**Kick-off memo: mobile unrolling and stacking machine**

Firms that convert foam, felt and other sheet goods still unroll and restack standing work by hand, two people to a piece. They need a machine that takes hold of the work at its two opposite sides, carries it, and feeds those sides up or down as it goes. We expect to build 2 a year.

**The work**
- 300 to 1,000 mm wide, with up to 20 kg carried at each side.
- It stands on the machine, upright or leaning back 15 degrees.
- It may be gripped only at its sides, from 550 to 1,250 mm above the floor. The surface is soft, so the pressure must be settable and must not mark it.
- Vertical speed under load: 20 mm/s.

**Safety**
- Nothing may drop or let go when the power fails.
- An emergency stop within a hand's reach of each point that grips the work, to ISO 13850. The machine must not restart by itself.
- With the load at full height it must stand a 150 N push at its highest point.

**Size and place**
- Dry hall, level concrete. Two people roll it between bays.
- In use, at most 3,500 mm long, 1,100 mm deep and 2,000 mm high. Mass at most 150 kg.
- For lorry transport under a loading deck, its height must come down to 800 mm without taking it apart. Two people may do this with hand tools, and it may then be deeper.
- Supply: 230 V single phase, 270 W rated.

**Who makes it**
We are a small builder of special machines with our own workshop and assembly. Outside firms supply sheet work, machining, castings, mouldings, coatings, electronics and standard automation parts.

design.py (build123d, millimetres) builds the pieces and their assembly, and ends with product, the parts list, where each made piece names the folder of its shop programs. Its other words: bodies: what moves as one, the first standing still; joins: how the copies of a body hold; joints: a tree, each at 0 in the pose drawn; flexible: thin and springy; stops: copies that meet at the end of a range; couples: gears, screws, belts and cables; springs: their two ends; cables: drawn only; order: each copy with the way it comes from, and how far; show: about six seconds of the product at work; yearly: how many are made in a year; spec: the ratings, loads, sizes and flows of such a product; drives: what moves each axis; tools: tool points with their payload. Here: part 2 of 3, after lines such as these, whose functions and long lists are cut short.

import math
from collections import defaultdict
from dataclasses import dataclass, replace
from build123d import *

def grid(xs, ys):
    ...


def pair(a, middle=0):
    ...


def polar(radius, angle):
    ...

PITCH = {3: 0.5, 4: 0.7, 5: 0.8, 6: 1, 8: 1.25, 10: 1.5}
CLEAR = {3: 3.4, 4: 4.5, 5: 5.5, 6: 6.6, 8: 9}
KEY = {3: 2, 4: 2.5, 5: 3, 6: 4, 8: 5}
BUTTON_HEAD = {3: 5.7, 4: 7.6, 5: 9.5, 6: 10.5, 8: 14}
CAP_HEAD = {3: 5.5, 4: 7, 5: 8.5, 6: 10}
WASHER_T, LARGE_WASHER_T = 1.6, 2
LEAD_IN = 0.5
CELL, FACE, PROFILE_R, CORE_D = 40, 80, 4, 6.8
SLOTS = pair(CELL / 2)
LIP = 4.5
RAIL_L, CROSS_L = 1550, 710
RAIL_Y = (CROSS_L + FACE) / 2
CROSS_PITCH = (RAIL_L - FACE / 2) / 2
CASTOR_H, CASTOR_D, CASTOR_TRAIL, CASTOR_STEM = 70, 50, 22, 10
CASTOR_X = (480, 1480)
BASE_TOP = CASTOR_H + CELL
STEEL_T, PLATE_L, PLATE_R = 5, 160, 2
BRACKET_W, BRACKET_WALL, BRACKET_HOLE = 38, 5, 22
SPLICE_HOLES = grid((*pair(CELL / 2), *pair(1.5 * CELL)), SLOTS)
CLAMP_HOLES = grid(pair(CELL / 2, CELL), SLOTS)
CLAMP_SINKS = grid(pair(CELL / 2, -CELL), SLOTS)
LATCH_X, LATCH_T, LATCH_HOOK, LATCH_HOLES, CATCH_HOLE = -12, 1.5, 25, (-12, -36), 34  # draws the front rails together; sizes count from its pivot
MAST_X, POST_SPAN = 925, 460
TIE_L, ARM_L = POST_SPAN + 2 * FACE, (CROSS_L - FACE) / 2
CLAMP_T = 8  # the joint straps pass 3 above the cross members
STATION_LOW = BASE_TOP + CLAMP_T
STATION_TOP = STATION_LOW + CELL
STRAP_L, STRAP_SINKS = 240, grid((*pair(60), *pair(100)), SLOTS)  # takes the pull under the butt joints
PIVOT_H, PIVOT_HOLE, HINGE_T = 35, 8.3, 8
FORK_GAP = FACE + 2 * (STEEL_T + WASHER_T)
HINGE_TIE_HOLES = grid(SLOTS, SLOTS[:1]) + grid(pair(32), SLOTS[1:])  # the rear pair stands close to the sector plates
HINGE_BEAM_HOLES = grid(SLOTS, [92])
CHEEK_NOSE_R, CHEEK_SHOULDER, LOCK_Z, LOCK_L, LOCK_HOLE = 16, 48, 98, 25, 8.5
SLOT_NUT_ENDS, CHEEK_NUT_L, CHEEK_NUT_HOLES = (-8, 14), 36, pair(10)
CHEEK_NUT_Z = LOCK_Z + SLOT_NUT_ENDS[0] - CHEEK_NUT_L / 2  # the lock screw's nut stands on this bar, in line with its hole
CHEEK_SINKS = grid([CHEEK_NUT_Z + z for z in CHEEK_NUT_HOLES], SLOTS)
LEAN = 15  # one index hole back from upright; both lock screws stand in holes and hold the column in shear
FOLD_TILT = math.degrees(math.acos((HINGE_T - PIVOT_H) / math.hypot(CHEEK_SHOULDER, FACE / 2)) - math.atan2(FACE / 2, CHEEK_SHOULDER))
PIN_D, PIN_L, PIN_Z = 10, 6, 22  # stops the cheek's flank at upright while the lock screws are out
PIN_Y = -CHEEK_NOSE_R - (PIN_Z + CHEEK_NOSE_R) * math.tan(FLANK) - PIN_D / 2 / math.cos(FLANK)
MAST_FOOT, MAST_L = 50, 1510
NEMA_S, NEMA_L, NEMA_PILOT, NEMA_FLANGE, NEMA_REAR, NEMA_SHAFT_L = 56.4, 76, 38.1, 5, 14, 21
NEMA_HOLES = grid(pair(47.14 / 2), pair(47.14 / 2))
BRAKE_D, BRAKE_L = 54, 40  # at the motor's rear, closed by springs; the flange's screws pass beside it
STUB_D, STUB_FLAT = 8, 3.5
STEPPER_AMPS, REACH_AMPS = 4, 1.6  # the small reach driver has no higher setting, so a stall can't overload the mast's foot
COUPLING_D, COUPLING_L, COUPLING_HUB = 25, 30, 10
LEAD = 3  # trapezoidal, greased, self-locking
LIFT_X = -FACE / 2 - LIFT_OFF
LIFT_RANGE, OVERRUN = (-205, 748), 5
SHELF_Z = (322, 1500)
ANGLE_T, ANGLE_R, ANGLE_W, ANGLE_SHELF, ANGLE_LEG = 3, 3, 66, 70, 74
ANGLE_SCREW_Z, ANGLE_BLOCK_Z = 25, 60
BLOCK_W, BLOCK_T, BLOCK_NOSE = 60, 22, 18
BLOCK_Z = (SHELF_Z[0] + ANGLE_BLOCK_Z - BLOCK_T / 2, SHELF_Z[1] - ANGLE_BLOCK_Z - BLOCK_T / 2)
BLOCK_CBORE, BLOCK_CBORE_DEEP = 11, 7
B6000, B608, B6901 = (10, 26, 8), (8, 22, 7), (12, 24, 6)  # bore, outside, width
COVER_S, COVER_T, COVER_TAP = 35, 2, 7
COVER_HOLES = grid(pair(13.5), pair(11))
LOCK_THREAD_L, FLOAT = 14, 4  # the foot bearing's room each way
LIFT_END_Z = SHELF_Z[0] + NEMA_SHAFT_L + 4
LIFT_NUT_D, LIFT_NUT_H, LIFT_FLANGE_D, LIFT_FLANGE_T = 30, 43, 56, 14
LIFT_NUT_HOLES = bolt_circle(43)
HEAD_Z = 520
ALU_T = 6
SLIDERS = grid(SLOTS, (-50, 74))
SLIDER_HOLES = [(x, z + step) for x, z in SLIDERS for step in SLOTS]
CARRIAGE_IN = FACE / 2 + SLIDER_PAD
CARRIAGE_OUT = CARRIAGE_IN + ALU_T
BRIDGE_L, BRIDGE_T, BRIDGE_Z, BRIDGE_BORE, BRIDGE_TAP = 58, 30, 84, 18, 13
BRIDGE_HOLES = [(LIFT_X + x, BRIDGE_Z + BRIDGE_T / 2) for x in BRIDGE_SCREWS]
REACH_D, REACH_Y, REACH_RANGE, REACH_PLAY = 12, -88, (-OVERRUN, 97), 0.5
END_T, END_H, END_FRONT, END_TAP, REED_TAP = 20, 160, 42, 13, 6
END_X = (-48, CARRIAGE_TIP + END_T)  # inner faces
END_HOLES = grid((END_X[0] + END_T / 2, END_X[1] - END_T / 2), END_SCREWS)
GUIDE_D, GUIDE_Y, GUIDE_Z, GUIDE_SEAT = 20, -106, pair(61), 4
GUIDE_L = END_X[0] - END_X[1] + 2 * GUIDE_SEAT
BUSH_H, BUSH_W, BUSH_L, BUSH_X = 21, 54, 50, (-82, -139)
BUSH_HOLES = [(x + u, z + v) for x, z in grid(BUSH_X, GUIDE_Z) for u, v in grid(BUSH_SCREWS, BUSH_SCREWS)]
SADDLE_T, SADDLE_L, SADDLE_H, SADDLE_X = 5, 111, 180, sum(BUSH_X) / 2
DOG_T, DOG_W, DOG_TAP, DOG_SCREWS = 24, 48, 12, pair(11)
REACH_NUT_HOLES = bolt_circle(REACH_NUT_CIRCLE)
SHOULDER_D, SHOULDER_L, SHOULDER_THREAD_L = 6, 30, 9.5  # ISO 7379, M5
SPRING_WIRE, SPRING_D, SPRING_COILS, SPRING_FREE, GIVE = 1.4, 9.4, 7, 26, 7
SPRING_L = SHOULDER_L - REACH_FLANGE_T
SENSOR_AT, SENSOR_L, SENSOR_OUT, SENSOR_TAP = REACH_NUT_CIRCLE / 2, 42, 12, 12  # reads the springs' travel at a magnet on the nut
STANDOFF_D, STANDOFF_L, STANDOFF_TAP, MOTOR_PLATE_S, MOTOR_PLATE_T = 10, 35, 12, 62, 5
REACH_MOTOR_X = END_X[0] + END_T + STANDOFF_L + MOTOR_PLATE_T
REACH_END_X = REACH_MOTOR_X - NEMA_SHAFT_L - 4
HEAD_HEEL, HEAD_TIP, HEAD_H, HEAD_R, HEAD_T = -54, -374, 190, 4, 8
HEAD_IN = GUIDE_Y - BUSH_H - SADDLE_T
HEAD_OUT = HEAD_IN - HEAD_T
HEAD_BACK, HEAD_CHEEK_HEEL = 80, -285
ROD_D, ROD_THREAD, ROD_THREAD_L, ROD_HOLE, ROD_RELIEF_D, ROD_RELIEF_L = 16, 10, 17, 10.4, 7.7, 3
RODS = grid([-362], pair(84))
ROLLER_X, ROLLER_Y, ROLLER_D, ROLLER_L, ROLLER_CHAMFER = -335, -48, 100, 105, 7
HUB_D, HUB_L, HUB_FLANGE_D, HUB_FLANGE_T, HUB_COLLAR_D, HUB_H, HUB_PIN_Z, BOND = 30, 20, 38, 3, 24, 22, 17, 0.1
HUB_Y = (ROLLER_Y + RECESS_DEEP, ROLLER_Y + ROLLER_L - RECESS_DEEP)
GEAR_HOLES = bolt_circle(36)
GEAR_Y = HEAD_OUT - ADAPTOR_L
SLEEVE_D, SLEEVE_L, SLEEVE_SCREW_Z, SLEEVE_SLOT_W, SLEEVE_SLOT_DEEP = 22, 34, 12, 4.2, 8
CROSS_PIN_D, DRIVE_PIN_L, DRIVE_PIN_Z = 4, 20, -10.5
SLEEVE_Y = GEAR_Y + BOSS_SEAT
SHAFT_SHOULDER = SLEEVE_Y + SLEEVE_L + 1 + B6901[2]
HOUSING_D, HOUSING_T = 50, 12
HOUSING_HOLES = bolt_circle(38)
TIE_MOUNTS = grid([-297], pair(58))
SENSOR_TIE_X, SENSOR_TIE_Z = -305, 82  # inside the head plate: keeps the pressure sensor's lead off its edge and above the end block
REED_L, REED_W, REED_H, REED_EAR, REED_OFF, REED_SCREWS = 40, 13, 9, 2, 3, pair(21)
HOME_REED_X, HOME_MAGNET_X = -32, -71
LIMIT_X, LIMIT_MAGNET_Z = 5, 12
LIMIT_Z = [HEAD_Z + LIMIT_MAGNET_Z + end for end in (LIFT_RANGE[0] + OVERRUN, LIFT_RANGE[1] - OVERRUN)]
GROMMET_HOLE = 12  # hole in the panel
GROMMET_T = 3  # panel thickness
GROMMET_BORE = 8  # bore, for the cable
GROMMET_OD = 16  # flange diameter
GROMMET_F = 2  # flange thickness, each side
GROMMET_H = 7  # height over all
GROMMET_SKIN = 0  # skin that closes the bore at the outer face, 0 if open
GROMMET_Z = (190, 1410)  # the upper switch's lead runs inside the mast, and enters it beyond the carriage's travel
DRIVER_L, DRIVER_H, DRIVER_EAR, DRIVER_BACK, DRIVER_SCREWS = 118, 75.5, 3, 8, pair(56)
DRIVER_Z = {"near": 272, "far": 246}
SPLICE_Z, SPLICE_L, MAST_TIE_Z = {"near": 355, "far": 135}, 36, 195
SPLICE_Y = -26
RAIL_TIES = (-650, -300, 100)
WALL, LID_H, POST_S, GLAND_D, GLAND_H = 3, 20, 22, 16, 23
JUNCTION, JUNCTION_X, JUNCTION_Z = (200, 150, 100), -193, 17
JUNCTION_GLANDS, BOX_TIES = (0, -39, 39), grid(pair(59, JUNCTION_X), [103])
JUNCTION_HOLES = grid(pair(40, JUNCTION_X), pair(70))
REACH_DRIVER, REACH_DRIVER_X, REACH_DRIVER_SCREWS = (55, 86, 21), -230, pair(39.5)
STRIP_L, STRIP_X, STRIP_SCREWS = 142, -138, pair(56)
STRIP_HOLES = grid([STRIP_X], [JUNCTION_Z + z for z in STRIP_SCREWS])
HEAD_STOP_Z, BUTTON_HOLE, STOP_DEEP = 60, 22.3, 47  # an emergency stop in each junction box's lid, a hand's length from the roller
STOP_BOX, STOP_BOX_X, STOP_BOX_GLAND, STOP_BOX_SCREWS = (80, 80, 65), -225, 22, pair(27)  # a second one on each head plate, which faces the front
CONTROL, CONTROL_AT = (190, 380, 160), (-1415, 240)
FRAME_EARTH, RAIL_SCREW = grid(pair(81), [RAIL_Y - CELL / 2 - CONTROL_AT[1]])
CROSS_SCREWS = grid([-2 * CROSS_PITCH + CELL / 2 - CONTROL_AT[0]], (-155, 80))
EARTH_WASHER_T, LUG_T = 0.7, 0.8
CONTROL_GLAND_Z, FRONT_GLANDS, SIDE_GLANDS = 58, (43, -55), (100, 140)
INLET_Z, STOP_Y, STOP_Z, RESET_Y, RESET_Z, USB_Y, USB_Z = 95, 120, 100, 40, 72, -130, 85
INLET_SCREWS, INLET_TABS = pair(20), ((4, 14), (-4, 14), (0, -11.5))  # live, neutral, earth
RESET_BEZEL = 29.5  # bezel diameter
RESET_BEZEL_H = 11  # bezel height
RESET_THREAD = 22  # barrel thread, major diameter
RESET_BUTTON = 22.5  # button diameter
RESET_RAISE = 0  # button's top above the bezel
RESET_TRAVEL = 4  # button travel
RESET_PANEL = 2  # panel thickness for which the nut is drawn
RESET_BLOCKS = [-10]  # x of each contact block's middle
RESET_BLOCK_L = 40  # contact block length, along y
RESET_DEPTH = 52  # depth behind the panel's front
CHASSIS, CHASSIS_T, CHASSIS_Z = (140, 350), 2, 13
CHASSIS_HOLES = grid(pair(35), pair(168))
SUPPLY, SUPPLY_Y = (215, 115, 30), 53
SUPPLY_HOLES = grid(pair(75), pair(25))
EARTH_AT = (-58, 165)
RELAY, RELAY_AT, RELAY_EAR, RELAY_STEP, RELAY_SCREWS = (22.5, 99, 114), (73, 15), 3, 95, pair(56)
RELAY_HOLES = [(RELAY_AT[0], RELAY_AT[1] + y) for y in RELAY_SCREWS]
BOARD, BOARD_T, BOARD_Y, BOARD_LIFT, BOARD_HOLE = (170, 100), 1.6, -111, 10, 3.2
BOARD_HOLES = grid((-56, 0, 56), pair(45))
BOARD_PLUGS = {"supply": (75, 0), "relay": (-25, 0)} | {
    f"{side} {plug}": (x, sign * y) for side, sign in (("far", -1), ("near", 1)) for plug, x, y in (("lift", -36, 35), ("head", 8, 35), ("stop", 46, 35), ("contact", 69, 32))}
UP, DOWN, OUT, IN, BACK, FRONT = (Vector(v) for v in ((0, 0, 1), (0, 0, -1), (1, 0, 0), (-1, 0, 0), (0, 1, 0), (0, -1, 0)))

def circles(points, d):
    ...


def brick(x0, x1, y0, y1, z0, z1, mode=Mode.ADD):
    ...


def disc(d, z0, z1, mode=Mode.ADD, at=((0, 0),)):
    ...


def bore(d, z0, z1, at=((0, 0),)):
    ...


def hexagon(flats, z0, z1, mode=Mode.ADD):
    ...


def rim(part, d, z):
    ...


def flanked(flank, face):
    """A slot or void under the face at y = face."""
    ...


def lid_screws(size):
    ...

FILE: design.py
def tray(size, high):
    """An open plastic box with a screw post in each corner."""
    with BuildPart() as shell:
        brick(*pair(size[0] / 2), *pair(size[1] / 2), 0, high)
        fillet(shell.edges().filter_by(Axis.Z), WALL)
        brick(*pair(size[0] / 2 - WALL), *pair(size[1] / 2 - POST_S), WALL, high, Mode.SUBTRACT)
        brick(*pair(size[0] / 2 - POST_S), *pair(size[1] / 2 - WALL), WALL, high, Mode.SUBTRACT)
    return shell.part


def make_lid(size):
    with BuildPart() as lid:
        add(tray(size, LID_H))
        bore(CLEAR[4], 0, LID_H, lid_screws(size))
        bore(9, 0, LID_H - 12, lid_screws(size))
    return lid.part


def make_junction_lid():
    with BuildPart() as lid:
        add(make_lid(JUNCTION))
        bore(BUTTON_HOLE, 0, WALL, [(HEAD_STOP_Z - JUNCTION_Z, 0)])
    return lid.part


def make_stop_box_lid():
    with BuildPart() as lid:
        add(make_lid(STOP_BOX))
        bore(BUTTON_HOLE, 0, WALL)
    return lid.part


def make_stop_box():
    high = STOP_BOX[2] - LID_H
    with BuildPart() as box:
        add(tray(STOP_BOX, high))
        bore(4, high - 12, high, lid_screws(STOP_BOX))
        bore(14, 0, high - 16, lid_screws(STOP_BOX))
        bore(CLEAR[5], 0, WALL, grid([0], STOP_BOX_SCREWS))
        with Locations(Plane((STOP_BOX[0] / 2, 0, STOP_BOX_GLAND), z_dir=OUT)):
            Hole(GLAND_D / 2 + 0.1, WALL)
    return box.part


def make_junction_box(hand):
    high = JUNCTION[2] - LID_H
    with BuildPart() as box:
        add(tray(JUNCTION, high))
        bore(4, high - 12, high, lid_screws(JUNCTION))
        bore(14, 0, high - 16, lid_screws(JUNCTION))
        bore(CLEAR[5], 0, WALL, [(z - JUNCTION_Z, x - JUNCTION_X) for x, z in JUNCTION_HOLES])
        bore(CLEAR[4], 0, WALL, [(z - JUNCTION_Z, hand * (REACH_DRIVER_X - JUNCTION_X)) for z in REACH_DRIVER_SCREWS])
        bore(CLEAR[3], 0, WALL, [(z, hand * (STRIP_X - JUNCTION_X)) for z in STRIP_SCREWS])
        entries = [(-JUNCTION[0] / 2, 0)] + [(JUNCTION[0] / 2, hand * y) for y in JUNCTION_GLANDS]
        with Locations(*[Plane((x, y, CARRIAGE_IN), z_dir=OUT) for x, y in entries]):
            Hole(GLAND_D / 2 + 0.1, WALL)
    return box.part


def make_control_box():
    high, (half_x, half_y) = CONTROL[2] - LID_H, (CONTROL[0] / 2, CONTROL[1] / 2)
    with BuildPart() as box:
        add(tray(CONTROL, high))
        bore(4, high - 12, high, lid_screws(CONTROL))
        disc(12, 0, CHASSIS_Z, at=CHASSIS_HOLES)
        bore(4, WALL, CHASSIS_Z, CHASSIS_HOLES)
        bore(CLEAR[6], 0, WALL, [RAIL_SCREW, *CROSS_SCREWS])
        bore(14, 0, WALL, [FRAME_EARTH])  # the earth screw clamps metal only
        with Locations(*[Plane((x, -half_y, CONTROL_GLAND_Z), z_dir=FRONT) for x in FRONT_GLANDS], *[Plane((half_x, y, CONTROL_GLAND_Z), z_dir=OUT) for y in SIDE_GLANDS]):
            Hole(GLAND_D / 2 + 0.1, WALL)
        with Locations(*[Plane((-half_x, y, z), z_dir=IN) for y, z in ((STOP_Y, STOP_Z), (RESET_Y, RESET_Z), (USB_Y, USB_Z))]):
            Hole(BUTTON_HOLE / 2, WALL)
        brick(*pair(WALL, -half_x), RESET_Y, RESET_Y + 13, *pair(1.6, RESET_Z), Mode.SUBTRACT)  # notch for the reset button's key
        brick(*pair(27.5 / 2), *pair(WALL, half_y), *pair(47.5 / 2, INLET_Z), Mode.SUBTRACT)  # IEC 60320 C14 inlet
        with Locations(*[Plane((x, half_y, INLET_Z), z_dir=BACK) for x in INLET_SCREWS]):
            Hole(CLEAR[3] / 2, WALL)
        for y, z in grid((-60, 40), (24, 32, 40, 104, 112, 120)):  # vents
            brick(*pair(WALL, -half_x), *pair(40, y), *pair(1.5, z), Mode.SUBTRACT)
    return box.part


def make_cable_gland():
    with BuildPart() as gland:
        disc(18, 6.5, GLAND_H)
        fillet(rim(gland, 18, GLAND_H), 3)
        disc(GLAND_D, -8, 7)
        hexagon(19, 0, 5.5)
        hexagon(19, 6.5, 15)
        bore(10, -8, GLAND_H)
    return gland.part


def make_grommet():
    with BuildPart() as grommet:
        with Locations((0, 0, GROMMET_F / 2), (0, 0, -GROMMET_T - GROMMET_F / 2)):
            Cylinder(GROMMET_OD / 2, GROMMET_F)
        fillet(grommet.edges(), 0.4 * GROMMET_F)
        with Locations((0, 0, -GROMMET_T / 2)):
            Cylinder(GROMMET_HOLE / 2, GROMMET_T)  # the groove that the panel sits in
        with Locations((0, 0, GROMMET_F - GROMMET_SKIN)):
            Cylinder(GROMMET_BORE / 2, GROMMET_H - GROMMET_SKIN, align=(Align.CENTER, Align.CENTER, Align.MAX), mode=Mode.SUBTRACT)
        rims = grommet.edges().filter_by(GeomType.CIRCLE).filter_by(lambda e: abs(e.radius - GROMMET_BORE / 2) < 0.01).sort_by(Axis.Z)
        fillet(rims[:1] if GROMMET_SKIN else rims, 0.2 * GROMMET_F)
    return grommet.part


def make_usb_socket():
    with BuildPart() as socket:
        disc(28, 0, 3)
        disc(22, -30, 0)
        brick(*pair(4.25), *pair(3.9), -6, 3, Mode.SUBTRACT)  # USB type B
    return socket.part


def make_power_supply():
    edge = SUPPLY[0] / 2 - 17
    with BuildPart() as supply:
        brick(-SUPPLY[0] / 2, edge, *pair(SUPPLY[1] / 2), 0, SUPPLY[2])
        brick(edge, SUPPLY[0] / 2, *pair(44), 0, 17)
        with GridLocations(1, 9.5, 1, 10):  # barriers between the nine terminals
            brick(edge, SUPPLY[0] / 2, *pair(0.75), 0, 25)
        with GridLocations(12, 1, 9, 1):
            brick(*pair(2.5, 26.5), *pair(45), SUPPLY[2] - 1, SUPPLY[2], Mode.SUBTRACT)
        bore(60, SUPPLY[2] - 1, SUPPLY[2], [(-65, 0)])  # fan
        bore(4, 0, 5, SUPPLY_HOLES)
    return supply.part


def make_mains_inlet():
    with BuildPart() as inlet:
        with BuildSketch():
            Polygon(*flanked([(15.5, -26), (25, -4), (25, 4), (15.5, 26)], 0), align=None)
            circles(grid(INLET_SCREWS, [0]), CLEAR[3])
        extrude(amount=3)
        brick(*pair(13.5), *pair(23.5), -24, 0)
        brick(*pair(12), -22, -5, -13.5, 3, Mode.SUBTRACT)
        brick(*pair(9), 8, 20, 3, 6)  # rocker
        for x, y in ((-7, -15.5), (7, -15.5), (0, -11.5)):
            brick(*pair(1, x), *pair(2, y), -14, 1.5)
        for x, y in INLET_TABS:
            brick(*pair(0.4, x), *pair(2.4, y), -32, -24)
    return inlet.part


def make_stop_body():
    with BuildPart() as body:
        disc(29.5, 0, 11)
        disc(22, -13, 0)
    return body.part


def make_stop_contacts():
    with BuildPart() as contacts:
        brick(*pair(14.75), *pair(14.75), -19, -13)
        with GridLocations(10, 1, 2, 1):
            brick(*pair(4.85), *pair(19), -STOP_DEEP, -19)
    return contacts.part


def make_stop_head():
    with BuildPart() as head:
        disc(40, 20, 39)
        fillet(rim(head, 40, 39), 9)
        disc(18, 11, 20)
    return head.part


def make_reset_barrel():
    with BuildPart() as barrel:
        with Locations((0, 0, RESET_BEZEL_H / 2)):
            Cylinder(RESET_BEZEL / 2, RESET_BEZEL_H)
        chamfer(barrel.edges().sort_by(Axis.Z)[-1], 2.2)
        with Locations((0, 0, -9)):
            Cylinder(RESET_THREAD / 2, 18)
        with Locations((0, 0, 1)):
            Cylinder(RESET_BUTTON / 2 + 0.15, 20, align=(Align.CENTER, Align.CENTER, Align.MIN), mode=Mode.SUBTRACT)
        with Locations((0, RESET_THREAD / 2, -0.8)):
            Box(3, 2.4, 1.6)  # key for the notch in the panel
    return barrel.part


def make_reset_button():
    with BuildPart() as button:
        with Locations((0, 0, 1.2 + RESET_TRAVEL)):
            Cylinder(RESET_BUTTON / 2, RESET_BEZEL_H + RESET_RAISE - 1.2 - RESET_TRAVEL, align=(Align.CENTER, Align.CENTER, Align.MIN))
        fillet(button.edges().sort_by(Axis.Z)[-1], 0.8)
    return button.part


def make_reset_nut():
    with BuildPart() as nut:
        with BuildSketch(Plane.XY.offset(-RESET_PANEL)):
            Circle(14)
            with PolarLocations(14, 12):
                Circle(1, mode=Mode.SUBTRACT)  # grips for the ring spanner
            Circle(RESET_THREAD / 2 + 0.05, mode=Mode.SUBTRACT)
        extrude(amount=-5)
    return nut.part


def make_reset_blocks():
    with BuildPart() as blocks:
        with BuildSketch(Plane.XY.offset(-14)):
            RectangleRounded(30, RESET_BLOCK_L, 2)  # collar that clips on the barrel
        extrude(amount=-10)
        with Locations((0, 0, -14)):
            Cylinder(RESET_THREAD / 2 + 0.05, 8, mode=Mode.SUBTRACT)
        with Locations(*[(x, 0, -12 - RESET_DEPTH / 2) for x in RESET_BLOCKS]):
            Box(9.6, RESET_BLOCK_L - 2, RESET_DEPTH - 24)
        with Locations(*[(x, s * (RESET_BLOCK_L / 2 - 6), -RESET_DEPTH) for x in RESET_BLOCKS for s in (-1, 1)]):
            Cylinder(3.3, 8, mode=Mode.SUBTRACT)  # terminal screws
        with Locations(*[(x, s * (RESET_BLOCK_L / 2 - 6), -RESET_DEPTH + 3) for x in RESET_BLOCKS for s in (-1, 1)]):
            Cylinder(2.8, 2.4)
            Box(6, 0.8, 1.2, align=(Align.CENTER, Align.CENTER, Align.MAX), mode=Mode.SUBTRACT)
    return blocks.part


def make_safety_relay():
    wide, long, high = RELAY
    with BuildPart() as relay:
        brick(*pair(wide / 2), *pair(long / 2 + 13), 0, RELAY_EAR)
        brick(*pair(wide / 2), *pair(long / 2), 0, RELAY_STEP)  # its terminals lie on the two steps
        brick(*pair(wide / 2), *pair(30), 0, high)
        bore(CLEAR[4], 0, RELAY_EAR, grid([0], RELAY_SCREWS))
    return relay.part


# ---------------------------------------------------------------- fasteners

def make_slot_nut(size, holes=(0,), ends=SLOT_NUT_ENDS):
    with BuildPart() as nut:
        with BuildSketch(Plane.YZ.offset(ends[0])):
            Polygon(*flanked([(3.9, -1.2), (3.9, 0), (6.75, 0), (6.75, 4), (4.35, 6.4)], 0), align=None)
        extrude(amount=ends[1] - ends[0])
        bore(size, -7, 2, grid(holes, [0]))
    return nut.part


def make_ball_slot_nut():
    with BuildPart() as nut:
        add(make_slot_nut(8))
        with Locations((11.6, 0, -5.95)):
            Sphere(3.5 / 2)  # the sprung ball presses on the slot's floor
    return nut.part


def make_spring_pin(d, length):
    with BuildPart() as pin:
        disc(d, -length, 0)
        chamfer(pin.edges().filter_by(GeomType.CIRCLE), 0.1 * d)
        bore(0.6 * d, -length, 0)
        brick(0, d, *pair(0.06 * d), -length, 0, Mode.SUBTRACT)
    return pin.part


def make_shoulder_screw():
    with BuildPart() as screw:
        disc(5, -SHOULDER_THREAD_L, -2.4)
        disc(3.86, -2.4, 0)
        disc(SHOULDER_D, 0, SHOULDER_L)
        disc(10, SHOULDER_L, SHOULDER_L + 4.5)
        hexagon(3, SHOULDER_L + 2.1, SHOULDER_L + 4.5, Mode.SUBTRACT)
    return screw.part


def make_button_screw(size, length):
    r, high = BUTTON_HEAD[size] / 2, 0.55 * size
    with BuildPart() as screw:
        with BuildSketch(Plane.XZ):
            Polygon((0, -length), (size / 2, -length), (size / 2, 0), (r, 0), (r, 0.2 * high), (0.8 * r, 0.65 * high), (0.47 * r, high), (0, high), align=None)
        revolve(axis=Axis.Z)
        hexagon(KEY[size], 0.4 * high, high, Mode.SUBTRACT)
    return screw.part


def make_cap_screw(size, length):
    with BuildPart() as screw:
        disc(size, -length, 0)
        disc(CAP_HEAD[size], 0, size)
        hexagon(0.8 * size, 0.45 * size, size, Mode.SUBTRACT)
    return screw.part


def make_countersunk_screw(size, length):
    with BuildPart() as screw:
        disc(size, -length, 0)
        Cone(size / 2, 1.12 * size, 0.62 * size, align=(Align.CENTER, Align.CENTER, Align.MAX))
        hexagon(KEY[size], -0.44 * size, 0, Mode.SUBTRACT)
    return screw.part


def make_set_screw(size, length):
    with BuildPart() as screw:
        disc(size, -length, 0)
        chamfer(rim(screw, size, -length), LEAD_IN)
        hexagon(size / 2, -2, 0, Mode.SUBTRACT)
    return screw.part


def make_pivot_bolt():
    with BuildPart() as bolt:
        disc(8, -25, 0)
        hexagon(13, 0, 5.3)
    return bolt.part


def make_stop_pin():
    with BuildPart() as pin:
        disc(PIN_D, 0, PIN_L)
        chamfer(rim(pin, PIN_D, PIN_L), LEAD_IN)
    return pin.part


def make_nut(size, flats, high, collar=0):
    with BuildPart() as nut:
        hexagon(flats, 0, high)
        if collar:
            disc(flats - 1, high, high + collar)
        bore(size, 0, high + collar)
    return nut.part


def make_dome_nut():
    with BuildPart() as nut:
        disc(15.2, 0, 20)
        fillet(rim(nut, 15.2, 20), 7)
        hexagon(16, 0, 8)
        bore(ROD_THREAD, 0, 12)
    return nut.part


def make_washer(d, outside, thick):
    with BuildPart() as washer:
        disc(outside, 0, thick)
        bore(d, 0, thick)
    return washer.part


# ---------------------------------------------------------------- where each copy goes, and in what order

PLACES, BODIES, NUT_STEPS = defaultdict(list), defaultdict(list, base=[]), {}
ORDER, JOINS, JOINTS, STOPS, COUPLES, SPRINGS, DRIVES, TOOLS, CABLES = ([] for _ in range(9))


@dataclass
class Fitter:
    """Places copies in a frame, on a body, and notes the step that brings them. hand = -1 mirrors the layout in x:
    pieces are symmetric about their own XZ plane, so both stations share them."""
    frame: Location
    hand: int
    body: str
    steps: list

    def way(self, v):
        x, y, z = v
        return (Location((0, 0, 0), self.frame.orientation) * Pos(self.hand * x, y, z)).position

    def point(self, p):
        return self.frame.position + self.way(p)

    def on(self, body):
        return replace(self, body=body)

    def shifted(self, p, tilt=0):
        x, y, z = p
        return replace(self, frame=self.frame * Pos(self.hand * x, y, z) * Rot(-tilt, 0, 0))

    def place(self, piece, at, z=UP, x=None):
        x = x or (UP if abs(z.X) > 0.9 else OUT)
        PLACES[piece].append(Location(Plane(self.point(at), self.way(x), self.way(z))))
        BODIES[self.body].append(name := f"{piece}-{len(PLACES[piece])}")
        return name

    def step(self, names, way, travel):
        self.steps.append({"put": names, "from": self.way(way), "travel": travel})
        return names

    def put(self, piece, at, z=UP, x=None, way=None, travel=60):
        return self.step([self.place(piece, at, z, x)], way or z, travel)[0]

    def each(self, piece, points, z=UP, x=None, way=None, travel=40):
        return self.step([self.place(piece, at, z, x) for at in points], way or z, travel)

    def screws(self, piece, points, z=UP):
        return self.each(piece, points, z, travel=int(piece.rpartition("x")[2]) + 2)

    def swerve(self, straight, way, travel):
        """The last step comes in from way, and goes straight only for its last stretch."""
        last = self.steps[-1]
        last["path"] = [last.pop("from") * straight, self.way(way) * travel]
        del last["travel"]

    def aside(self, name, way, travel):
        """A group that is built on the bench and then brought in."""
        group = replace(self, steps=[])
        self.steps.append({"group": name, "steps": group.steps})
        self.step(["@" + name], way, travel)
        return group

    def bar(self, piece, start, along, x, length, way=UP):
        """A profile, whose slot nuts are slid in from its end before it is fitted."""
        bench = self.aside(f"{piece.lower()} {len(PLACES[piece]) + 1} with slot nuts", way, 100)
        name = bench.put(piece, start, along, x)
        NUT_STEPS[name] = (bench.step([], along, length + 20), along)
        return name

    def into_slots(self, bar, screw, points, z, grip):
        """Screws whose heads bear at points, through grip, into slot nuts in the profile bar."""
        nuts, along = NUT_STEPS[bar]
        nut = "Slot nut " + screw.split()[-1].partition("x")[0]
        nuts += [self.place(nut, Vector(at) - z * (grip + LIP), z, along) for at in points]
        return self.screws(screw, points, z)

    def corner(self, at, first, along_first, second, along_second):
        self.put("Corner bracket", at, along_second, along_first, way=UP)
        for bar, along, z in ((first, along_first, along_second), (second, along_second, along_first)):
            self.into_slots(bar, "Button screw M8x16", [Vector(at) + along * BRACKET_HOLE + z * BRACKET_WALL], z, BRACKET_WALL)
            self.swerve(55, UP, 60)

    def bearing(self, number, at, z, turning, way=None, travel=30):
        outer, inner = self.place(f"Bearing {number} outer ring", at, z), self.on(turning).place(f"Bearing {number} inner ring", at, z)
        return self.step([outer, inner], way or z, travel)

    def stick(self, piece, to, at, z=UP, x=None):
        JOINS.append([name := self.put(piece, at, z, x, travel=20), to, "glue"])
        return name

    def reed(self, piece, at, z, x):
        self.put(piece, at, z, x, travel=20)
        self.screws("Button screw M3x6", [Vector(at) + z * REED_EAR + UP * step for step in REED_SCREWS], z)

    def gland(self, at, z):
        self.put("Cable gland", at, z, travel=20)
        self.put("Gland nut", Vector(at) - z * WALL, -z, travel=10)

    def pin(self, piece, at, z, *through):
        name = self.put(piece, at, z, travel=30)
        JOINS.extend([name, other, "press"] for other in through)

    def stop_button(self, at, z):
        self.step([self.place(piece, at, z) for piece in ("Emergency stop body", "Emergency stop button")], z, 30)
        self.put("Panel nut", Vector(at) - z * WALL, -z, travel=20)
        self.put("Emergency stop contacts", at, z, way=-z, travel=10)

    def reset_button(self, at, z):
        self.step([self.place(piece, at, z) for piece in ("Reset barrel", "Reset button")], z, 30)
        self.put("Reset nut", Vector(at) - z * (WALL - RESET_PANEL), z, way=-z, travel=20)
        self.put("Reset contacts", at, z, way=-z, travel=10)

    def coupling(self, face, z, flat):
        """The jaw coupling before a motor whose face will lie at face. The screw's flat looks along flat, the motor's away from it."""
        start = Vector(face) + z * (NEMA_SHAFT_L + 2 - COUPLING_L / 2)
        end = start + z * COUPLING_L
        self.step([self.place("Coupling hub", start, z, -flat), self.place("Coupling spider", start, z, -flat), self.place("Coupling hub", end, -z, flat)], -z, 45)
        return [(start + z * (COUPLING_HUB / 2), -flat), (end - z * (COUPLING_HUB / 2), flat)]

    def stepper(self, face, z, turning, hubs):
        parts = [self.place("Stepper motor brake", face, z, FRONT), self.place("Stepper motor caps", face, z, FRONT), self.place("Stepper motor stator", face, z, FRONT), self.on(turning).place("Stepper motor shaft", face, z, hubs[0][1])]
        self.step(parts, -z, 40)
        for at, flat in hubs:
            self.on(turning).screws("Set screw M4x8", [at + flat * (STUB_FLAT + 8)], flat)
        return parts[2:]

    def joint(self, name, kind, moves, at, axis, **more):
        JOINTS.append({"name": name, "type": kind, "on": self.body, "moves": moves, "at": self.point(at), "axis": self.way(axis), **more})

    def via(self, *points):
        """Points of a cable's way: x, y, z and, where it is held straight, its direction."""
        return [(self.body, self.point(p[:3]), self.way(p[3]) if len(p) > 3 else None) for p in points]


def fit_latch(base, left, right):
    at = Vector(LATCH_X, -RAIL_Y - FACE / 2, BASE_TOP - CELL / 2)
    for piece, rail, holes in (("Draw latch base", left, LATCH_HOLES), ("Draw latch catch", right, [CATCH_HOLE])):
        base.put(piece, at, FRONT, travel=20)
        base.into_slots(rail, "Button screw M4x12", [at + Vector(x, -LATCH_T) for x in holes], FRONT, LATCH_T)
    base.put("Draw latch lever", at, FRONT, travel=20)


def fit_base(base):
    middle, rails, crosses, splices = BASE_TOP - CELL / 2, {}, {}, []
    for side in (FRONT, BACK):
        for end in (-1, 1):
            rails[end, side.Y] = base.bar("Rail", (0, side.Y * RAIL_Y, middle), OUT * end, BACK, RAIL_L)
        splices.append(base.put("Splice plate", (0, side.Y * RAIL_Y, BASE_TOP)))
        for end in (-1, 1):
            base.into_slots(rails[end, side.Y], "Button screw M8x16", [(x, side.Y * RAIL_Y + y, BASE_TOP + STEEL_T) for x, y in SPLICE_HOLES if x * end > 0], UP, STEEL_T)
        for k in range(-2, 3):
            if k not in crosses:
                crosses[k] = base.bar("Cross member", (k * CROSS_PITCH, -CROSS_L / 2, middle), BACK, OUT, CROSS_L)
            for along in (IN, OUT):
                x = k * CROSS_PITCH + along.X * FACE / 2
                if abs(x) < RAIL_L:
                    base.corner((x, side.Y * CROSS_L / 2, middle), rails[math.copysign(1, x), side.Y], along, crosses[k], -side)
    for (end, side), rail in rails.items():
        for x in CASTOR_X:
            at, name = Vector(end * x, side * (RAIL_Y + CELL / 2), CASTOR_H), f"castor {len(PLACES['Castor head']) + 1}"
            fork, wheel = base.on(name + " fork"), base.on(name + " wheel")
            NUT_STEPS[rail][0].append(base.place("Slot nut M8", at + UP * LIP, DOWN))
            base.step([base.place("Castor head", at), fork.place("Castor fork", at), wheel.place("Castor wheel", at)], DOWN, 20)
            base.joint(name + " swivel", "hinge", fork.body, at, UP)
            fork.joint(name + " wheel", "hinge", wheel.body, at + Vector(CASTOR_TRAIL, 0, CASTOR_D / 2 - CASTOR_H), BACK)
    fit_latch(base, rails[-1, -1], rails[1, -1])
    for x in RAIL_TIES:
        base.stick("Tie mount", rails[math.copysign(1, x), 1], (x, RAIL_Y + FACE / 2, middle), BACK, UP)
    return rails, crosses, splices


def fit_station(station, rails):
    """The frame that is clamped to the rails; x counts from the mast."""
    middle, plates, beams = STATION_TOP - CELL / 2, [], {}
    bench = station.aside(station.body + " frame", UP, 100)
    tie = bench.bar("Station tie", (FACE, 0, middle), IN, BACK, TIE_L)
    for x, side in grid((0, -POST_SPAN), (FRONT, BACK)):
        beam = beams[x, side.Y] = bench.bar("Station beam", (x, side.Y * FACE / 2, middle), side, OUT, ARM_L)
        for along in (IN, OUT):
            bench.corner((x + along.X * FACE / 2, side.Y * FACE / 2, middle), tie, along, beam, side)
        plates.append(bench.put("Clamp plate", (x, side.Y * CROSS_L / 2, STATION_LOW), DOWN, side))
        bench.into_slots(beam, "Countersunk screw M6x18", [(x + v, side.Y * (CROSS_L / 2 + u), BASE_TOP) for u, v in CLAMP_SINKS], DOWN, CLAMP_T)
    for x in (0, -POST_SPAN):
        bench.put("Joint strap", (x, 0, STATION_LOW), DOWN, BACK)
        for side in (-1, 1):
            bench.into_slots(beams[x, side], "Countersunk screw M6x16", [(x + v, u, STATION_LOW - STEEL_T) for u, v in STRAP_SINKS if u * side > 0], DOWN, STEEL_T)
    for x, side in grid((0, -POST_SPAN), (FRONT, BACK)):
        NUT_STEPS[rails[station.hand, side.Y]][0].extend(station.place("Double slot nut M8", (x, side.Y * RAIL_Y + y, BASE_TOP - LIP)) for y in SLOTS)
        station.screws("Button screw M8x18", [(x + v, side.Y * (CROSS_L / 2 + u), STATION_LOW) for u, v in CLAMP_HOLES])
    return tie, beams, plates


def fit_column(station, tie, beam, body, x, piece, foot, length, pins=()):
    """A mast or post in its fork. The fork is tacked round its own column, which takes up the tolerances of the pack."""
    pivot = station.shifted((x, 0, STATION_TOP + PIVOT_H))
    fork = pivot.aside(body + " fork", UP, 60)
    floor = fork.put("Hinge base", (0, 0, -PIVOT_H), UP, BACK)
    for side in (IN, OUT):
        sector = fork.put("Sector plate", side * (FORK_GAP + STEEL_T) / 2, UP, BACK, way=side)
        pin = fork.put("Stop pin", (side.X * FORK_GAP / 2, PIN_Y, PIN_Z), -side, way=FRONT)
        JOINS.extend([[sector, floor, "weld"], [pin, sector, "weld"]])  # MAG fillets of throat 3, left out where the cheek lands
    for bar, holes in ((tie, HINGE_TIE_HOLES), (beam, HINGE_BEAM_HOLES)):
        pivot.into_slots(bar, "Button screw M8x18", [(u, v, HINGE_T - PIVOT_H) for u, v in holes], UP, HINGE_T)

    column, unlocked = pivot.shifted((0, 0, 0), LEAN).on(body), {}
    bench = column.aside(body + " with cheeks", UP, 160)
    bar, lock = bench.bar(piece, (0, 0, foot), UP, BACK, length), Vector(0, CELL / 2, LOCK_Z)
    for side in (IN, OUT):
        under_lips = side * (FACE / 2 - LIP)
        bench.put("Lock slot nut M8", under_lips + lock, side, UP, way=DOWN, travel=80)
        bench.each("Double slot nut M6", [under_lips + Vector(0, y, CHEEK_NUT_Z) for y in SLOTS], side, UP, way=DOWN, travel=60)
        cheek = bench.put("Pivot cheek", side * (FACE / 2), side, UP)
        bench.screws("Countersunk screw M6x16", [(side.X * (FACE / 2 + STEEL_T), y, z) for z, y in CHEEK_SINKS], side)
        for z in pins:
            bench.pin("Spring pin 5x20", side * (FACE / 2 + STEEL_T) + UP * z, side, cheek, bar)
        bench.stick("Washer M8", cheek, side * (FACE / 2 + STEEL_T) + lock, side)
    for side, name in ((IN, body + " inner lock"), (OUT, body + " outer lock")):
        outside, screw = side * (FORK_GAP / 2 + STEEL_T), column.on(name)
        pivot.put("Washer M8", side * (FACE / 2 + STEEL_T), side, way=FRONT)
        pivot.put("Pivot bolt", side * (FACE / 2), -side, travel=32)
        pivot.put("Washer M8", outside, side, travel=25)
        pivot.put("Pivot nut", outside + side * WASHER_T, side, travel=25)
        screw.put("Large washer M8", outside + lock, side, travel=25)
        bolt, = screw.screws("Lock screw M8x25", [outside + lock + side * LARGE_WASHER_T], side)
        unlocked[name] = 360 * LOCK_L / PITCH[8]
        column.joint(name, "screw", name, outside + lock, side, pitch=PITCH[8], range=[0, unlocked[name]], comes_out=True)
    pivot.joint(body + " tilt", "hinge", body, (0, 0, 0), IN * station.hand, range=[-LEAN, FOLD_TILT - LEAN], after=unlocked, holds_by=[bolt, sector])
    STOPS.extend({"joint": body + " tilt", "at": end - LEAN, "between": [cheek, stop]} for end, stop in ((0, pin), (FOLD_TILT, floor)))
    return column, bar


def screw_cover(bench, top):
    bench.screws("Button screw M3x8", [(LIFT_X + x, y, top + COVER_T) for x, y in COVER_HOLES])


def fit_lift_screw(mast, carriage, turning):
    """The foot bearing is pressed on by its inner ring on the bench. Its block is then slid over it, and it floats there."""
    bench, top = mast.aside(turning + " with foot block", IN, 120), BLOCK_Z[0] + BLOCK_T
    rider, nut_z = replace(carriage, steps=bench.steps), BRIDGE_Z + BRIDGE_T
    screw, nut = bench.step([bench.on(turning).place("Lift screw", (LIFT_X, 0, LIFT_END_Z), UP, BACK), rider.place("Lift nut", (LIFT_X, 0, nut_z))], UP, 20)
    bridge = rider.put("Lift nut bridge", (LIFT_X, 0, BRIDGE_Z), way=DOWN, travel=320)
    rider.screws("Button screw M5x25", [(LIFT_X + x, y, nut_z + LIFT_FLANGE_T) for x, y in LIFT_NUT_HOLES])
    lid = bench.aside(mast.body + " foot cover", DOWN, 70)
    cover = lid.put("Bearing cover", (LIFT_X, 0, top))
    buffer = lid.stick("Buffer ring", cover, (LIFT_X, 0, top + COVER_T))
    _, inner = bench.bearing(6000, (LIFT_X, 0, top - FLOAT - B6000[2]), UP, turning, DOWN, 60)
    JOINS.append([inner, screw, "press"])
    bench.put("Bearing block", (LIFT_X, 0, BLOCK_Z[0]), way=DOWN)
    screw_cover(bench, top)
    return screw, nut, [bridge, buffer]


def fit_top_block(mast, turning):
    """The screw hangs in these two bearings. They slide on, and its lock nut clamps them."""
    bench, top = mast.aside(mast.body + " top block", UP, 40), BLOCK_Z[1] + BLOCK_T
    block = bench.put("Bearing block", (LIFT_X, 0, BLOCK_Z[1]))
    for deep in (2 * B6000[2], B6000[2]):
        bench.bearing(6000, (LIFT_X, 0, top - deep), UP, turning)
    bench.put("Bearing cover", (LIFT_X, 0, top))
    screw_cover(bench, top)
    buffer = bench.stick("Buffer ring", block, (LIFT_X, 0, BLOCK_Z[1]), DOWN)
    mast.on(turning).put("Bearing lock nut", (LIFT_X, 0, top), travel=20)
    return buffer


def fit_bracket(mast, bar, end):
    leg = DOWN if end else UP
    mast.put("Motor bracket", (-FACE / 2, 0, SHELF_Z[end]), leg, IN, way=FRONT, travel=90)
    mast.into_slots(bar, "Button screw M6x12", [(-FACE / 2 - ANGLE_T, y, SHELF_Z[end] + leg.Z * ANGLE_SCREW_Z) for y in SLOTS], IN, ANGLE_T)


def bolt_block(mast, bar, end):
    x = LIFT_X - BLOCK_NOSE + BLOCK_CBORE_DEEP
    mast.into_slots(bar, "Cap screw M6x60", [(x, y, BLOCK_Z[end] + BLOCK_T / 2) for y in SLOTS], IN, -FACE / 2 - x)
    mast.swerve(72, FRONT, 150)


def fit_reach_screw(head, side, turning):
    """The screw with its sprung nut. Both bearings are pressed on by their inner rings on the bench."""
    bench = head.aside(side + " reach screw with its block", IN, 300)
    rider, face = bench.on(side + " reach nut"), SADDLE_X + DOG_T / 2
    flange, seats = face + SPRING_L, [Vector(face, REACH_Y + y, z) for y, z in REACH_NUT_HOLES]
    screw, nut = bench.step([bench.on(turning).place("Reach screw", (REACH_END_X, REACH_Y, 0), IN, UP), rider.place("Reach nut", (flange, REACH_Y, 0), OUT)], IN, 20)
    rider.stick("Sensor magnet", nut, (flange, REACH_Y - SENSOR_AT, 0), IN)
    springs = bench.each("Pressure spring", seats, OUT, way=IN)
    SPRINGS.extend({"copy": spring, "from": [head.body, head.point(at)], "to": [rider.body, head.point(at + OUT * SPRING_L)]} for spring, at in zip(springs, seats))
    block = bench.put("Reach nut block", (face - DOG_T, REACH_Y, 0), OUT, FRONT, way=IN, travel=200)
    pins = bench.each("Shoulder screw", seats, OUT, travel=45)
    bench.put("Pressure sensor", (face + SENSOR_OUT, REACH_Y - SENSOR_AT, 0), OUT, way=IN)
    bench.put("Sensor nut", (face - DOG_T, REACH_Y - SENSOR_AT, 0), IN, travel=15)
    for x, out in zip(END_X, (OUT, IN)):
        _, inner = bench.on(side + " carriage").bearing(608, (x, REACH_Y, 0), out, turning, travel=60)
        JOINS.append([inner, screw, "press"])
    rider.joint(side + " pressure", "slide", head.body, (face, REACH_Y, 0), OUT, range=[0, GIVE], after={side + " reach": 2 * GIVE})
    STOPS.extend({"joint": side + " pressure", "at": end, "between": [stop, nut]} for end, stop in ((0, pins[0]), (GIVE, block)))
    return screw, nut

def fit_reach_slide(carriage, side):
    """Two shafts, four bushes and the screw between two end blocks, with the motor on standoffs."""
    turning = side + " reach screw"
    slide = carriage.aside(side + " reach slide", FRONT, 60)
    head, rotor = slide.on(side + " head"), slide.on(turning)
    heel = slide.put("End block", (END_X[0] + END_T, REACH_Y, 0), IN, FRONT)
    slide.each("Motor standoff", [(END_X[0] + END_T, REACH_Y + y, z) for y, z in NEMA_HOLES], OUT)
    slide.screws("Cap screw M4x30", [(END_X[0], REACH_Y + y, z) for y, z in NEMA_HOLES], IN)
    buffers = [slide.stick("Buffer ring", heel, (END_X[0], GUIDE_Y, z), IN) for z in GUIDE_Z]
    slide.each("Guide shaft", [(END_X[0] + GUIDE_SEAT, GUIDE_Y, z) for z in GUIDE_Z], IN)
    slide.screws("Button screw M8x30", [(END_X[0] + END_T, GUIDE_Y, z) for z in GUIDE_Z], OUT)
    bushes = [head.each("Ball bush", [(x, GUIDE_Y - BUSH_H, z) for z in GUIDE_Z], BACK, way=IN, travel=GUIDE_L)[0] for x in BUSH_X]
    screw, nut = fit_reach_screw(head, side, turning)

    bench = slide.aside(side + " tip block", IN, 40)
    tip = bench.put("End block", (END_X[1] - END_T, REACH_Y, 0), OUT, FRONT)
    buffers += [bench.stick("Buffer ring", tip, (END_X[1], GUIDE_Y, z), OUT) for z in GUIDE_Z]
    STOPS.extend({"joint": side + " reach", "at": end, "between": meeting} for end, *meeting in zip(REACH_RANGE, bushes, buffers[::2]))
    slide.screws("Button screw M8x30", [(END_X[1] - END_T, GUIDE_Y, z) for z in GUIDE_Z], IN)

    face = (REACH_MOTOR_X, REACH_Y, 0)
    hubs = rotor.coupling(face, IN, UP)
    slide.put("Motor plate", (REACH_MOTOR_X - MOTOR_PLATE_T, REACH_Y, 0), OUT)
    motor = slide.stepper(face, IN, turning, hubs)
    slide.screws("Cap screw M4x20", [(REACH_MOTOR_X + NEMA_FLANGE, REACH_Y + y, z) for y, z in NEMA_HOLES], OUT)
    head.put("Saddle", (SADDLE_X, HEAD_IN + SADDLE_T, 0), FRONT)
    head.screws("Countersunk screw M6x16", [(SADDLE_X, HEAD_IN, z) for z in DOG_SCREWS], FRONT)
    slide.reed("Home switch", (HOME_REED_X, REACH_Y - END_FRONT, 0), FRONT, OUT)
    carriage.screws("Button screw M6x16", [(x, -CARRIAGE_IN, z) for x, z in END_HOLES], BACK)
    return screw, nut, motor


def fit_junction_box(carriage, side):
    floor = WALL - CARRIAGE_IN
    bench = carriage.aside(side + " junction box", BACK, 120)
    box = bench.put(f"Junction box {side}", (JUNCTION_X, -CARRIAGE_IN, JUNCTION_Z), BACK, UP)
    for x, z in BOX_TIES:
        bench.stick("Tie mount", box, (x, -CARRIAGE_IN, z), FRONT)
    bench.gland((JUNCTION_X, 0, JUNCTION_Z - JUNCTION[0] / 2), DOWN)
    for x in JUNCTION_GLANDS:
        bench.gland((JUNCTION_X + x, 0, JUNCTION_Z + JUNCTION[0] / 2), UP)
    carriage.screws("Button screw M5x10", [(x, floor, z) for x, z in JUNCTION_HOLES], BACK)
    carriage.put("Reach driver", (REACH_DRIVER_X, floor, 0), BACK, travel=100)
    carriage.screws("Button screw M4x12", [(REACH_DRIVER_X, floor + DRIVER_EAR, z) for z in REACH_DRIVER_SCREWS], BACK)
    carriage.put("Terminal strip", (STRIP_X, floor, JUNCTION_Z), BACK, travel=100)
    carriage.screws("Button screw M3x12", [(x, floor + WALL, z) for x, z in STRIP_HOLES], BACK)
    bench = carriage.aside(side + " lid with its stop", BACK, 60)
    bench.put("Junction box lid", (JUNCTION_X, JUNCTION[2] - CARRIAGE_IN, JUNCTION_Z), FRONT, UP, way=BACK)
    bench.stop_button((JUNCTION_X, JUNCTION[2] - CARRIAGE_IN, HEAD_STOP_Z), BACK)
    carriage.screws("Cap screw M4x20", [(JUNCTION_X + x, JUNCTION[2] - CARRIAGE_IN - LID_H + 12, JUNCTION_Z + z) for z, x in lid_screws(JUNCTION)], BACK)


def fit_carriage(carriage, side):
    """Each half is built on the bench, slid down the mast and screwed to the nut's bridge."""
    for piece, out in (("Carriage front plate", FRONT), ("Carriage rear plate", BACK)):
        bench = carriage.aside(f"{side} {piece.lower()} with sliders", UP, MAST_L)
        bench.put(piece, out * (CARRIAGE_IN + ALU_T / 2), way=out)
        for x, z in SLIDERS:
            bench.put("Slot slider", (x, out.Y * CARRIAGE_IN, z), -out, UP if z > 0 else DOWN, travel=20)
        bench.screws("Button screw M5x16", [(x, out.Y * CARRIAGE_OUT, z) for x, z in SLIDER_HOLES], out)
        if out == FRONT:
            reach = fit_reach_slide(bench, side)
            fit_junction_box(bench, side)
        else:
            bench.reed("Switch magnet", (LIMIT_X, CARRIAGE_OUT, LIMIT_MAGNET_Z), BACK, OUT)
        carriage.screws("Button screw M5x16", [(x, out.Y * CARRIAGE_OUT, z) for x, z in BRIDGE_HOLES], out)
    return reach


def fit_front_stop(head, side):
    """Its box is screwed into the head plate, whose back must stay flush: the end block passes 2 behind it."""
    face = HEAD_OUT - STOP_BOX[2]
    head.put("Stop box", (STOP_BOX_X, HEAD_OUT, 0), FRONT, UP)
    head.screws("Button screw M5x10", [(STOP_BOX_X + x, HEAD_OUT - WALL, 0) for x in STOP_BOX_SCREWS], FRONT)
    head.gland((STOP_BOX_X, HEAD_OUT - STOP_BOX_GLAND, STOP_BOX[0] / 2), UP)
    bench = head.aside(side + " front stop", FRONT, 60)
    bench.put("Stop box lid", (STOP_BOX_X, face, 0), BACK, UP, way=FRONT)
    bench.stop_button((STOP_BOX_X, face, 0), FRONT)
    head.screws("Cap screw M4x20", [(STOP_BOX_X + x, face + LID_H - 12, z) for x, z in lid_screws(STOP_BOX)], FRONT)


def fit_head(head, side):
    bench = head.aside(head.body, IN, 300)
    turning = side + " roller"
    plate = bench.put("Head plate", (0, HEAD_IN - HEAD_T / 2, 0))
    for x, z in TIE_MOUNTS:
        bench.stick("Tie mount", plate, (x, HEAD_OUT, z), FRONT)
    bench.stick("Tie mount", plate, (SENSOR_TIE_X, HEAD_IN, SENSOR_TIE_Z), BACK, UP)
    bench.reed("Switch magnet", (HOME_MAGNET_X, HEAD_OUT, 0), FRONT, IN)
    fit_front_stop(bench, side)

    drive, face = bench.aside(side + " roller drive", FRONT, 60), (ROLLER_X, GEAR_Y, 0)
    rotor = drive.on(turning)
    case = [drive.place(piece, face, BACK, DOWN) for piece in ("Gearmotor gearbox", "Gearmotor with encoder", "Gearmotor brake", "Gearmotor encoder cap")]
    output = rotor.place("Gearmotor shaft", face, BACK, UP)
    drive.step([*case, output], FRONT, 30)
    rotor.put("Shaft sleeve", (ROLLER_X, SLEEVE_Y, 0), BACK, UP)
    rotor.screws("Set screw M4x5", [(ROLLER_X, SLEEVE_Y + SLEEVE_SCREW_Z, -SLEEVE_D / 2)], DOWN)
    drive.put("Gearmotor adaptor", face, BACK)
    bench.screws("Cap screw M4x30", [(ROLLER_X + x, HEAD_IN, z) for x, z in GEAR_HOLES], BACK)

    spindle = bench.on(turning).aside(turning + " shaft with bearing", BACK, 40)
    shaft = spindle.put("Roller shaft", (ROLLER_X, SHAFT_SHOULDER, 0), BACK, UP)
    _, inner = spindle.on(head.body).bearing(6901, (ROLLER_X, SHAFT_SHOULDER, 0), FRONT, turning)
    JOINS.append([inner, shaft, "press"])  # the outer ring floats in the adaptor
    spindle.pin("Spring pin 4x20", (ROLLER_X, SHAFT_SHOULDER + DRIVE_PIN_Z, DRIVE_PIN_L / 2), UP, shaft)

    drum = bench.on(turning).aside(turning + " with hubs", BACK, 150)
    roller = drum.put("Roller", (ROLLER_X, ROLLER_Y + ROLLER_L / 2, 0), BACK)
    hubs = [drum.put("Roller hub", (ROLLER_X, y, 0), out, UP) for y, out in zip(HUB_Y, (FRONT, BACK))]
    JOINS.extend([hub, roller, "glue"] for hub in hubs)
    bench.on(turning).pin("Spring pin 4x24", (ROLLER_X, HUB_Y[0] - HUB_PIN_Z, HUB_COLLAR_D / 2), UP, shaft, hubs[0])  # the rear hub slides as the tyre warms

    bench.each("Tie rod", [(x, (HEAD_IN + HEAD_BACK) / 2, z) for x, z in RODS], BACK)
    bench.each("Dome nut", [(x, HEAD_OUT, z) for x, z in RODS], FRONT)
    cheek = bench.aside(side + " head cheek", BACK, 40)
    cheek.put("Bearing housing", (ROLLER_X, HEAD_BACK - HOUSING_T, 0), BACK)
    cheek.bearing(6000, (ROLLER_X, HEAD_BACK - B6000[2], 0), BACK, turning)
    cheek.put("Head cheek", (0, HEAD_BACK + ALU_T / 2, 0), way=BACK)
    cheek.screws("Cap screw M4x16", [(ROLLER_X + x, HEAD_BACK + ALU_T, z) for x, z in HOUSING_HOLES], BACK)
    bench.each("Dome nut", [(x, HEAD_BACK + ALU_T, z) for x, z in RODS], BACK)
    bench.on(turning).put("Shaft end washer", (ROLLER_X, HEAD_BACK, 0), BACK)
    bench.on(turning).screws("Button screw M5x10", [(ROLLER_X, HEAD_BACK + 1.2, 0)], BACK)
    head.screws("Button screw M6x22", [(x, HEAD_OUT, z) for x, z in BUSH_HOLES], FRONT)

    centre = Vector(ROLLER_X, ROLLER_Y + ROLLER_L / 2, 0)
    head.joint(turning, "hinge", turning, centre, BACK * head.hand)
    DRIVES.append({"joint": turning, "by": [case[0], output], "rated": 12, "peak": 15, "speed": 60, "brake": True})
    TOOLS.append({"on": roller, "at": head.point(centre + IN * (ROLLER_D / 2)), "payload_kg": 20})  # on the tread: 9.8 N m, and 300 N of pressure at a friction of 0.8


def screw_axis(carrier, name, moves, at, axis, stroke, screw, nut, motor, amps):
    """At its full current and 400 rpm (20 mm/s) the 1.8 mH stepper keeps 1.3 N m on 24 V: 900 N through a lead of 3 at 33%, and 1000 N when slow."""
    share = amps / STEPPER_AMPS
    carrier.joint(name, "slide", moves, at, axis, range=list(stroke), holds_by=[nut, screw])
    carrier.joint(name + " screw", "hinge", name + " screw", at, axis)
    COUPLES.append({"follows": name + " screw", "drive": name, "ratio": -360 / LEAD, "between": [screw, nut], "unit": True})
    DRIVES.append({"joint": name, "by": motor, "rated": round(900 * share, -1), "peak": round(1000 * share, -1), "speed": 20, "brake": True})


def fit_lift(mast, bar, side):
    turning = side + " lift screw"
    rotor, carriage = mast.on(turning), mast.shifted((0, 0, HEAD_Z)).on(side + " carriage")
    for z in LIMIT_Z:
        mast.reed("Limit switch", (LIMIT_X, FACE / 2, z), BACK, OUT)
    JOINS.extend([grommet, bar, "snap"] for grommet in mast.each("Grommet", [(0, FACE / 2, z) for z in GROMMET_Z], BACK, travel=15))
    if side == "near":
        mast.stick("Splice connector", bar, (FACE / 2, SPLICE_Y, SPLICE_Z[side]), OUT)
    else:
        mast.stick("Splice connector", bar, (0, -FACE / 2, SPLICE_Z[side]), FRONT, UP)
    mast.stick("Tie mount", bar, (0, -FACE / 2, MAST_TIE_Z), FRONT)
    fit_bracket(mast, bar, 0)
    screw, nut, foot_stop = fit_lift_screw(mast, carriage, turning)
    bolt_block(mast, bar, 0)
    reach = fit_carriage(carriage, side)
    top_stop = [nut, fit_top_block(mast, turning)]
    fit_bracket(mast, bar, 1)
    bolt_block(mast, bar, 1)

    face = (LIFT_X, 0, SHELF_Z[0])
    motor = mast.stepper(face, UP, turning, rotor.coupling(face, UP, BACK))
    mast.screws("Cap screw M4x16", [(LIFT_X + x, y, SHELF_Z[0] - NEMA_FLANGE) for x, y in NEMA_HOLES], DOWN)
    mast.swerve(NEMA_L + BRAKE_L + 14, IN, 150)
    for out in (FRONT, BACK):
        mast.each("Lock nut M4", [(LIFT_X + x, y, SHELF_Z[0] + ANGLE_T) for x, y in NEMA_HOLES if y * out.Y > 0])
        mast.swerve(10, out, 100)
    mast.step([mast.place(piece, (FACE / 2, SLOTS[0], DRIVER_Z[side]), OUT, BACK) for piece in ("Stepper driver", "Driver terminals")], OUT, 100)
    mast.into_slots(bar, "Button screw M4x12", [(FACE / 2 + DRIVER_EAR, SLOTS[0], DRIVER_Z[side] + z) for z in DRIVER_SCREWS], OUT, DRIVER_EAR)

    head = carriage.on(side + " head")
    screw_axis(mast, side + " lift", carriage.body, (LIFT_X, 0, HEAD_Z + BRIDGE_Z + BRIDGE_T), UP, LIFT_RANGE, screw, nut, motor, STEPPER_AMPS)
    screw_axis(carriage, side + " reach", side + " reach nut", (SADDLE_X, REACH_Y, 0), IN, REACH_RANGE, *reach, REACH_AMPS)
    STOPS.extend({"joint": side + " lift", "at": end, "between": meeting} for end, meeting in zip(LIFT_RANGE, (foot_stop, top_stop)))
    fit_head(head, side)
    return carriage, head


def fit_controls(base, rails, crosses):
    box = base.shifted((*CONTROL_AT, BASE_TOP))
    half_x, half_y, deck = CONTROL[0] / 2, CONTROL[1] / 2, CHASSIS_Z + CHASSIS_T
    shell = box.put("Control box", (0, 0, 0))
    for bar, points in ((crosses[-2], CROSS_SCREWS), (rails[-1, 1], [RAIL_SCREW])):
        box.into_slots(bar, "Button screw M6x12", [(x, y, WALL) for x, y in points], UP, WALL)
    box.put("Earth washer", (*FRAME_EARTH, 0), travel=160)
    box.put("Earth lug", (*FRAME_EARTH, EARTH_WASHER_T), travel=160)
    box.into_slots(rails[-1, 1], "Earth screw M6x12", [(*FRAME_EARTH, EARTH_WASHER_T + LUG_T)], UP, EARTH_WASHER_T + LUG_T)

    bench = box.aside("control chassis", UP, 160)
    bench.put("Mounting plate", (0, 0, CHASSIS_Z))
    bench.put("Power supply", (0, SUPPLY_Y, deck), UP, BACK)
    bench.screws("Button screw M4x6", [(y, SUPPLY_Y + x, CHASSIS_Z) for x, y in SUPPLY_HOLES], DOWN)
    bench.put("Safety relay", (*RELAY_AT, deck))
    bench.screws("Button screw M4x12", [(x, y, deck + RELAY_EAR) for x, y in RELAY_HOLES])
    bench.each("Lock nut M4", [(x, y, CHASSIS_Z) for x, y in RELAY_HOLES], DOWN)
    bench.each("Board standoff", [(x, BOARD_Y + y, deck) for x, y in BOARD_HOLES])
    bench.screws("Button screw M3x6", [(x, BOARD_Y + y, CHASSIS_Z) for x, y in BOARD_HOLES], DOWN)
    bench.put("Controller board", (0, BOARD_Y, deck + BOARD_LIFT))
    bench.screws("Button screw M3x6", [(x, BOARD_Y + y, deck + BOARD_LIFT + BOARD_T) for x, y in BOARD_HOLES])
    bench.put("Earth stud", (*EARTH_AT, CHASSIS_Z), DOWN)
    bench.put("Earth nut", (*EARTH_AT, deck))
    bench.put("Earth nut", (*EARTH_AT, deck + 3.2))
    box.screws("Cap screw M4x10", [(x, y, deck) for x, y in CHASSIS_HOLES])

    for x in FRONT_GLANDS:
        box.gland((x, -half_y, CONTROL_GLAND_Z), FRONT)
    for y in SIDE_GLANDS:
        box.gland((half_x, y, CONTROL_GLAND_Z), OUT)
    box.put("Mains inlet", (0, half_y, INLET_Z), BACK, IN)
    box.screws("Button screw M3x12", [(x, half_y + 3, INLET_Z) for x in INLET_SCREWS], BACK)
    box.each("Nut M3", [(x, half_y - WALL, INLET_Z) for x in INLET_SCREWS], FRONT, travel=15)
    box.stop_button((-half_x, STOP_Y, STOP_Z), IN)
    box.reset_button((-half_x, RESET_Y, RESET_Z), IN)
    box.put("USB socket", (-half_x, USB_Y, USB_Z), IN)
    box.put("Panel nut", (WALL - half_x, USB_Y, USB_Z), OUT, travel=50)
    box.put("Control box lid", (0, 0, CONTROL[2]), DOWN, way=UP)
    box.screws("Cap screw M4x20", [(x, y, CONTROL[2] - LID_H + 12) for x, y in lid_screws(CONTROL)])
    return box, shell


# ---------------------------------------------------------------- wiring

GREY, WHITE, BLACK = "#b4babe plastic", "white plastic", "black plastic"


def cable(d, finish, *ways):
    stations, through = [p for way in ways for p in way], []
    for k, (body, at, heading) in enumerate(stations):
        chords = [(b[1] - a[1]).normalized() for a, b in zip(stations[max(k - 1, 0):k + 1], stations[max(k, 1):k + 2])]
        through.append([body, at, (heading or sum(chords, Vector())).normalized()])
    CABLES.append({"d": d, "finish": finish, "through": through})


def coil(x, y, z, radius, start, turns, rise):
    """Spare cable, wound anticlockwise from the angle start."""
    return [(*(Vector(x, y, z + rise * k / 6) + Vector(polar(radius, start + 60 * k))), (*polar(1, start + 60 * k + 90), 0)) for k in range(round(6 * turns) + 1)]


def board_plug(name):
    x, y = BOARD_PLUGS[name]
    return (x, BOARD_Y + y, CHASSIS_Z + CHASSIS_T + BOARD_LIFT + BOARD_T, DOWN)
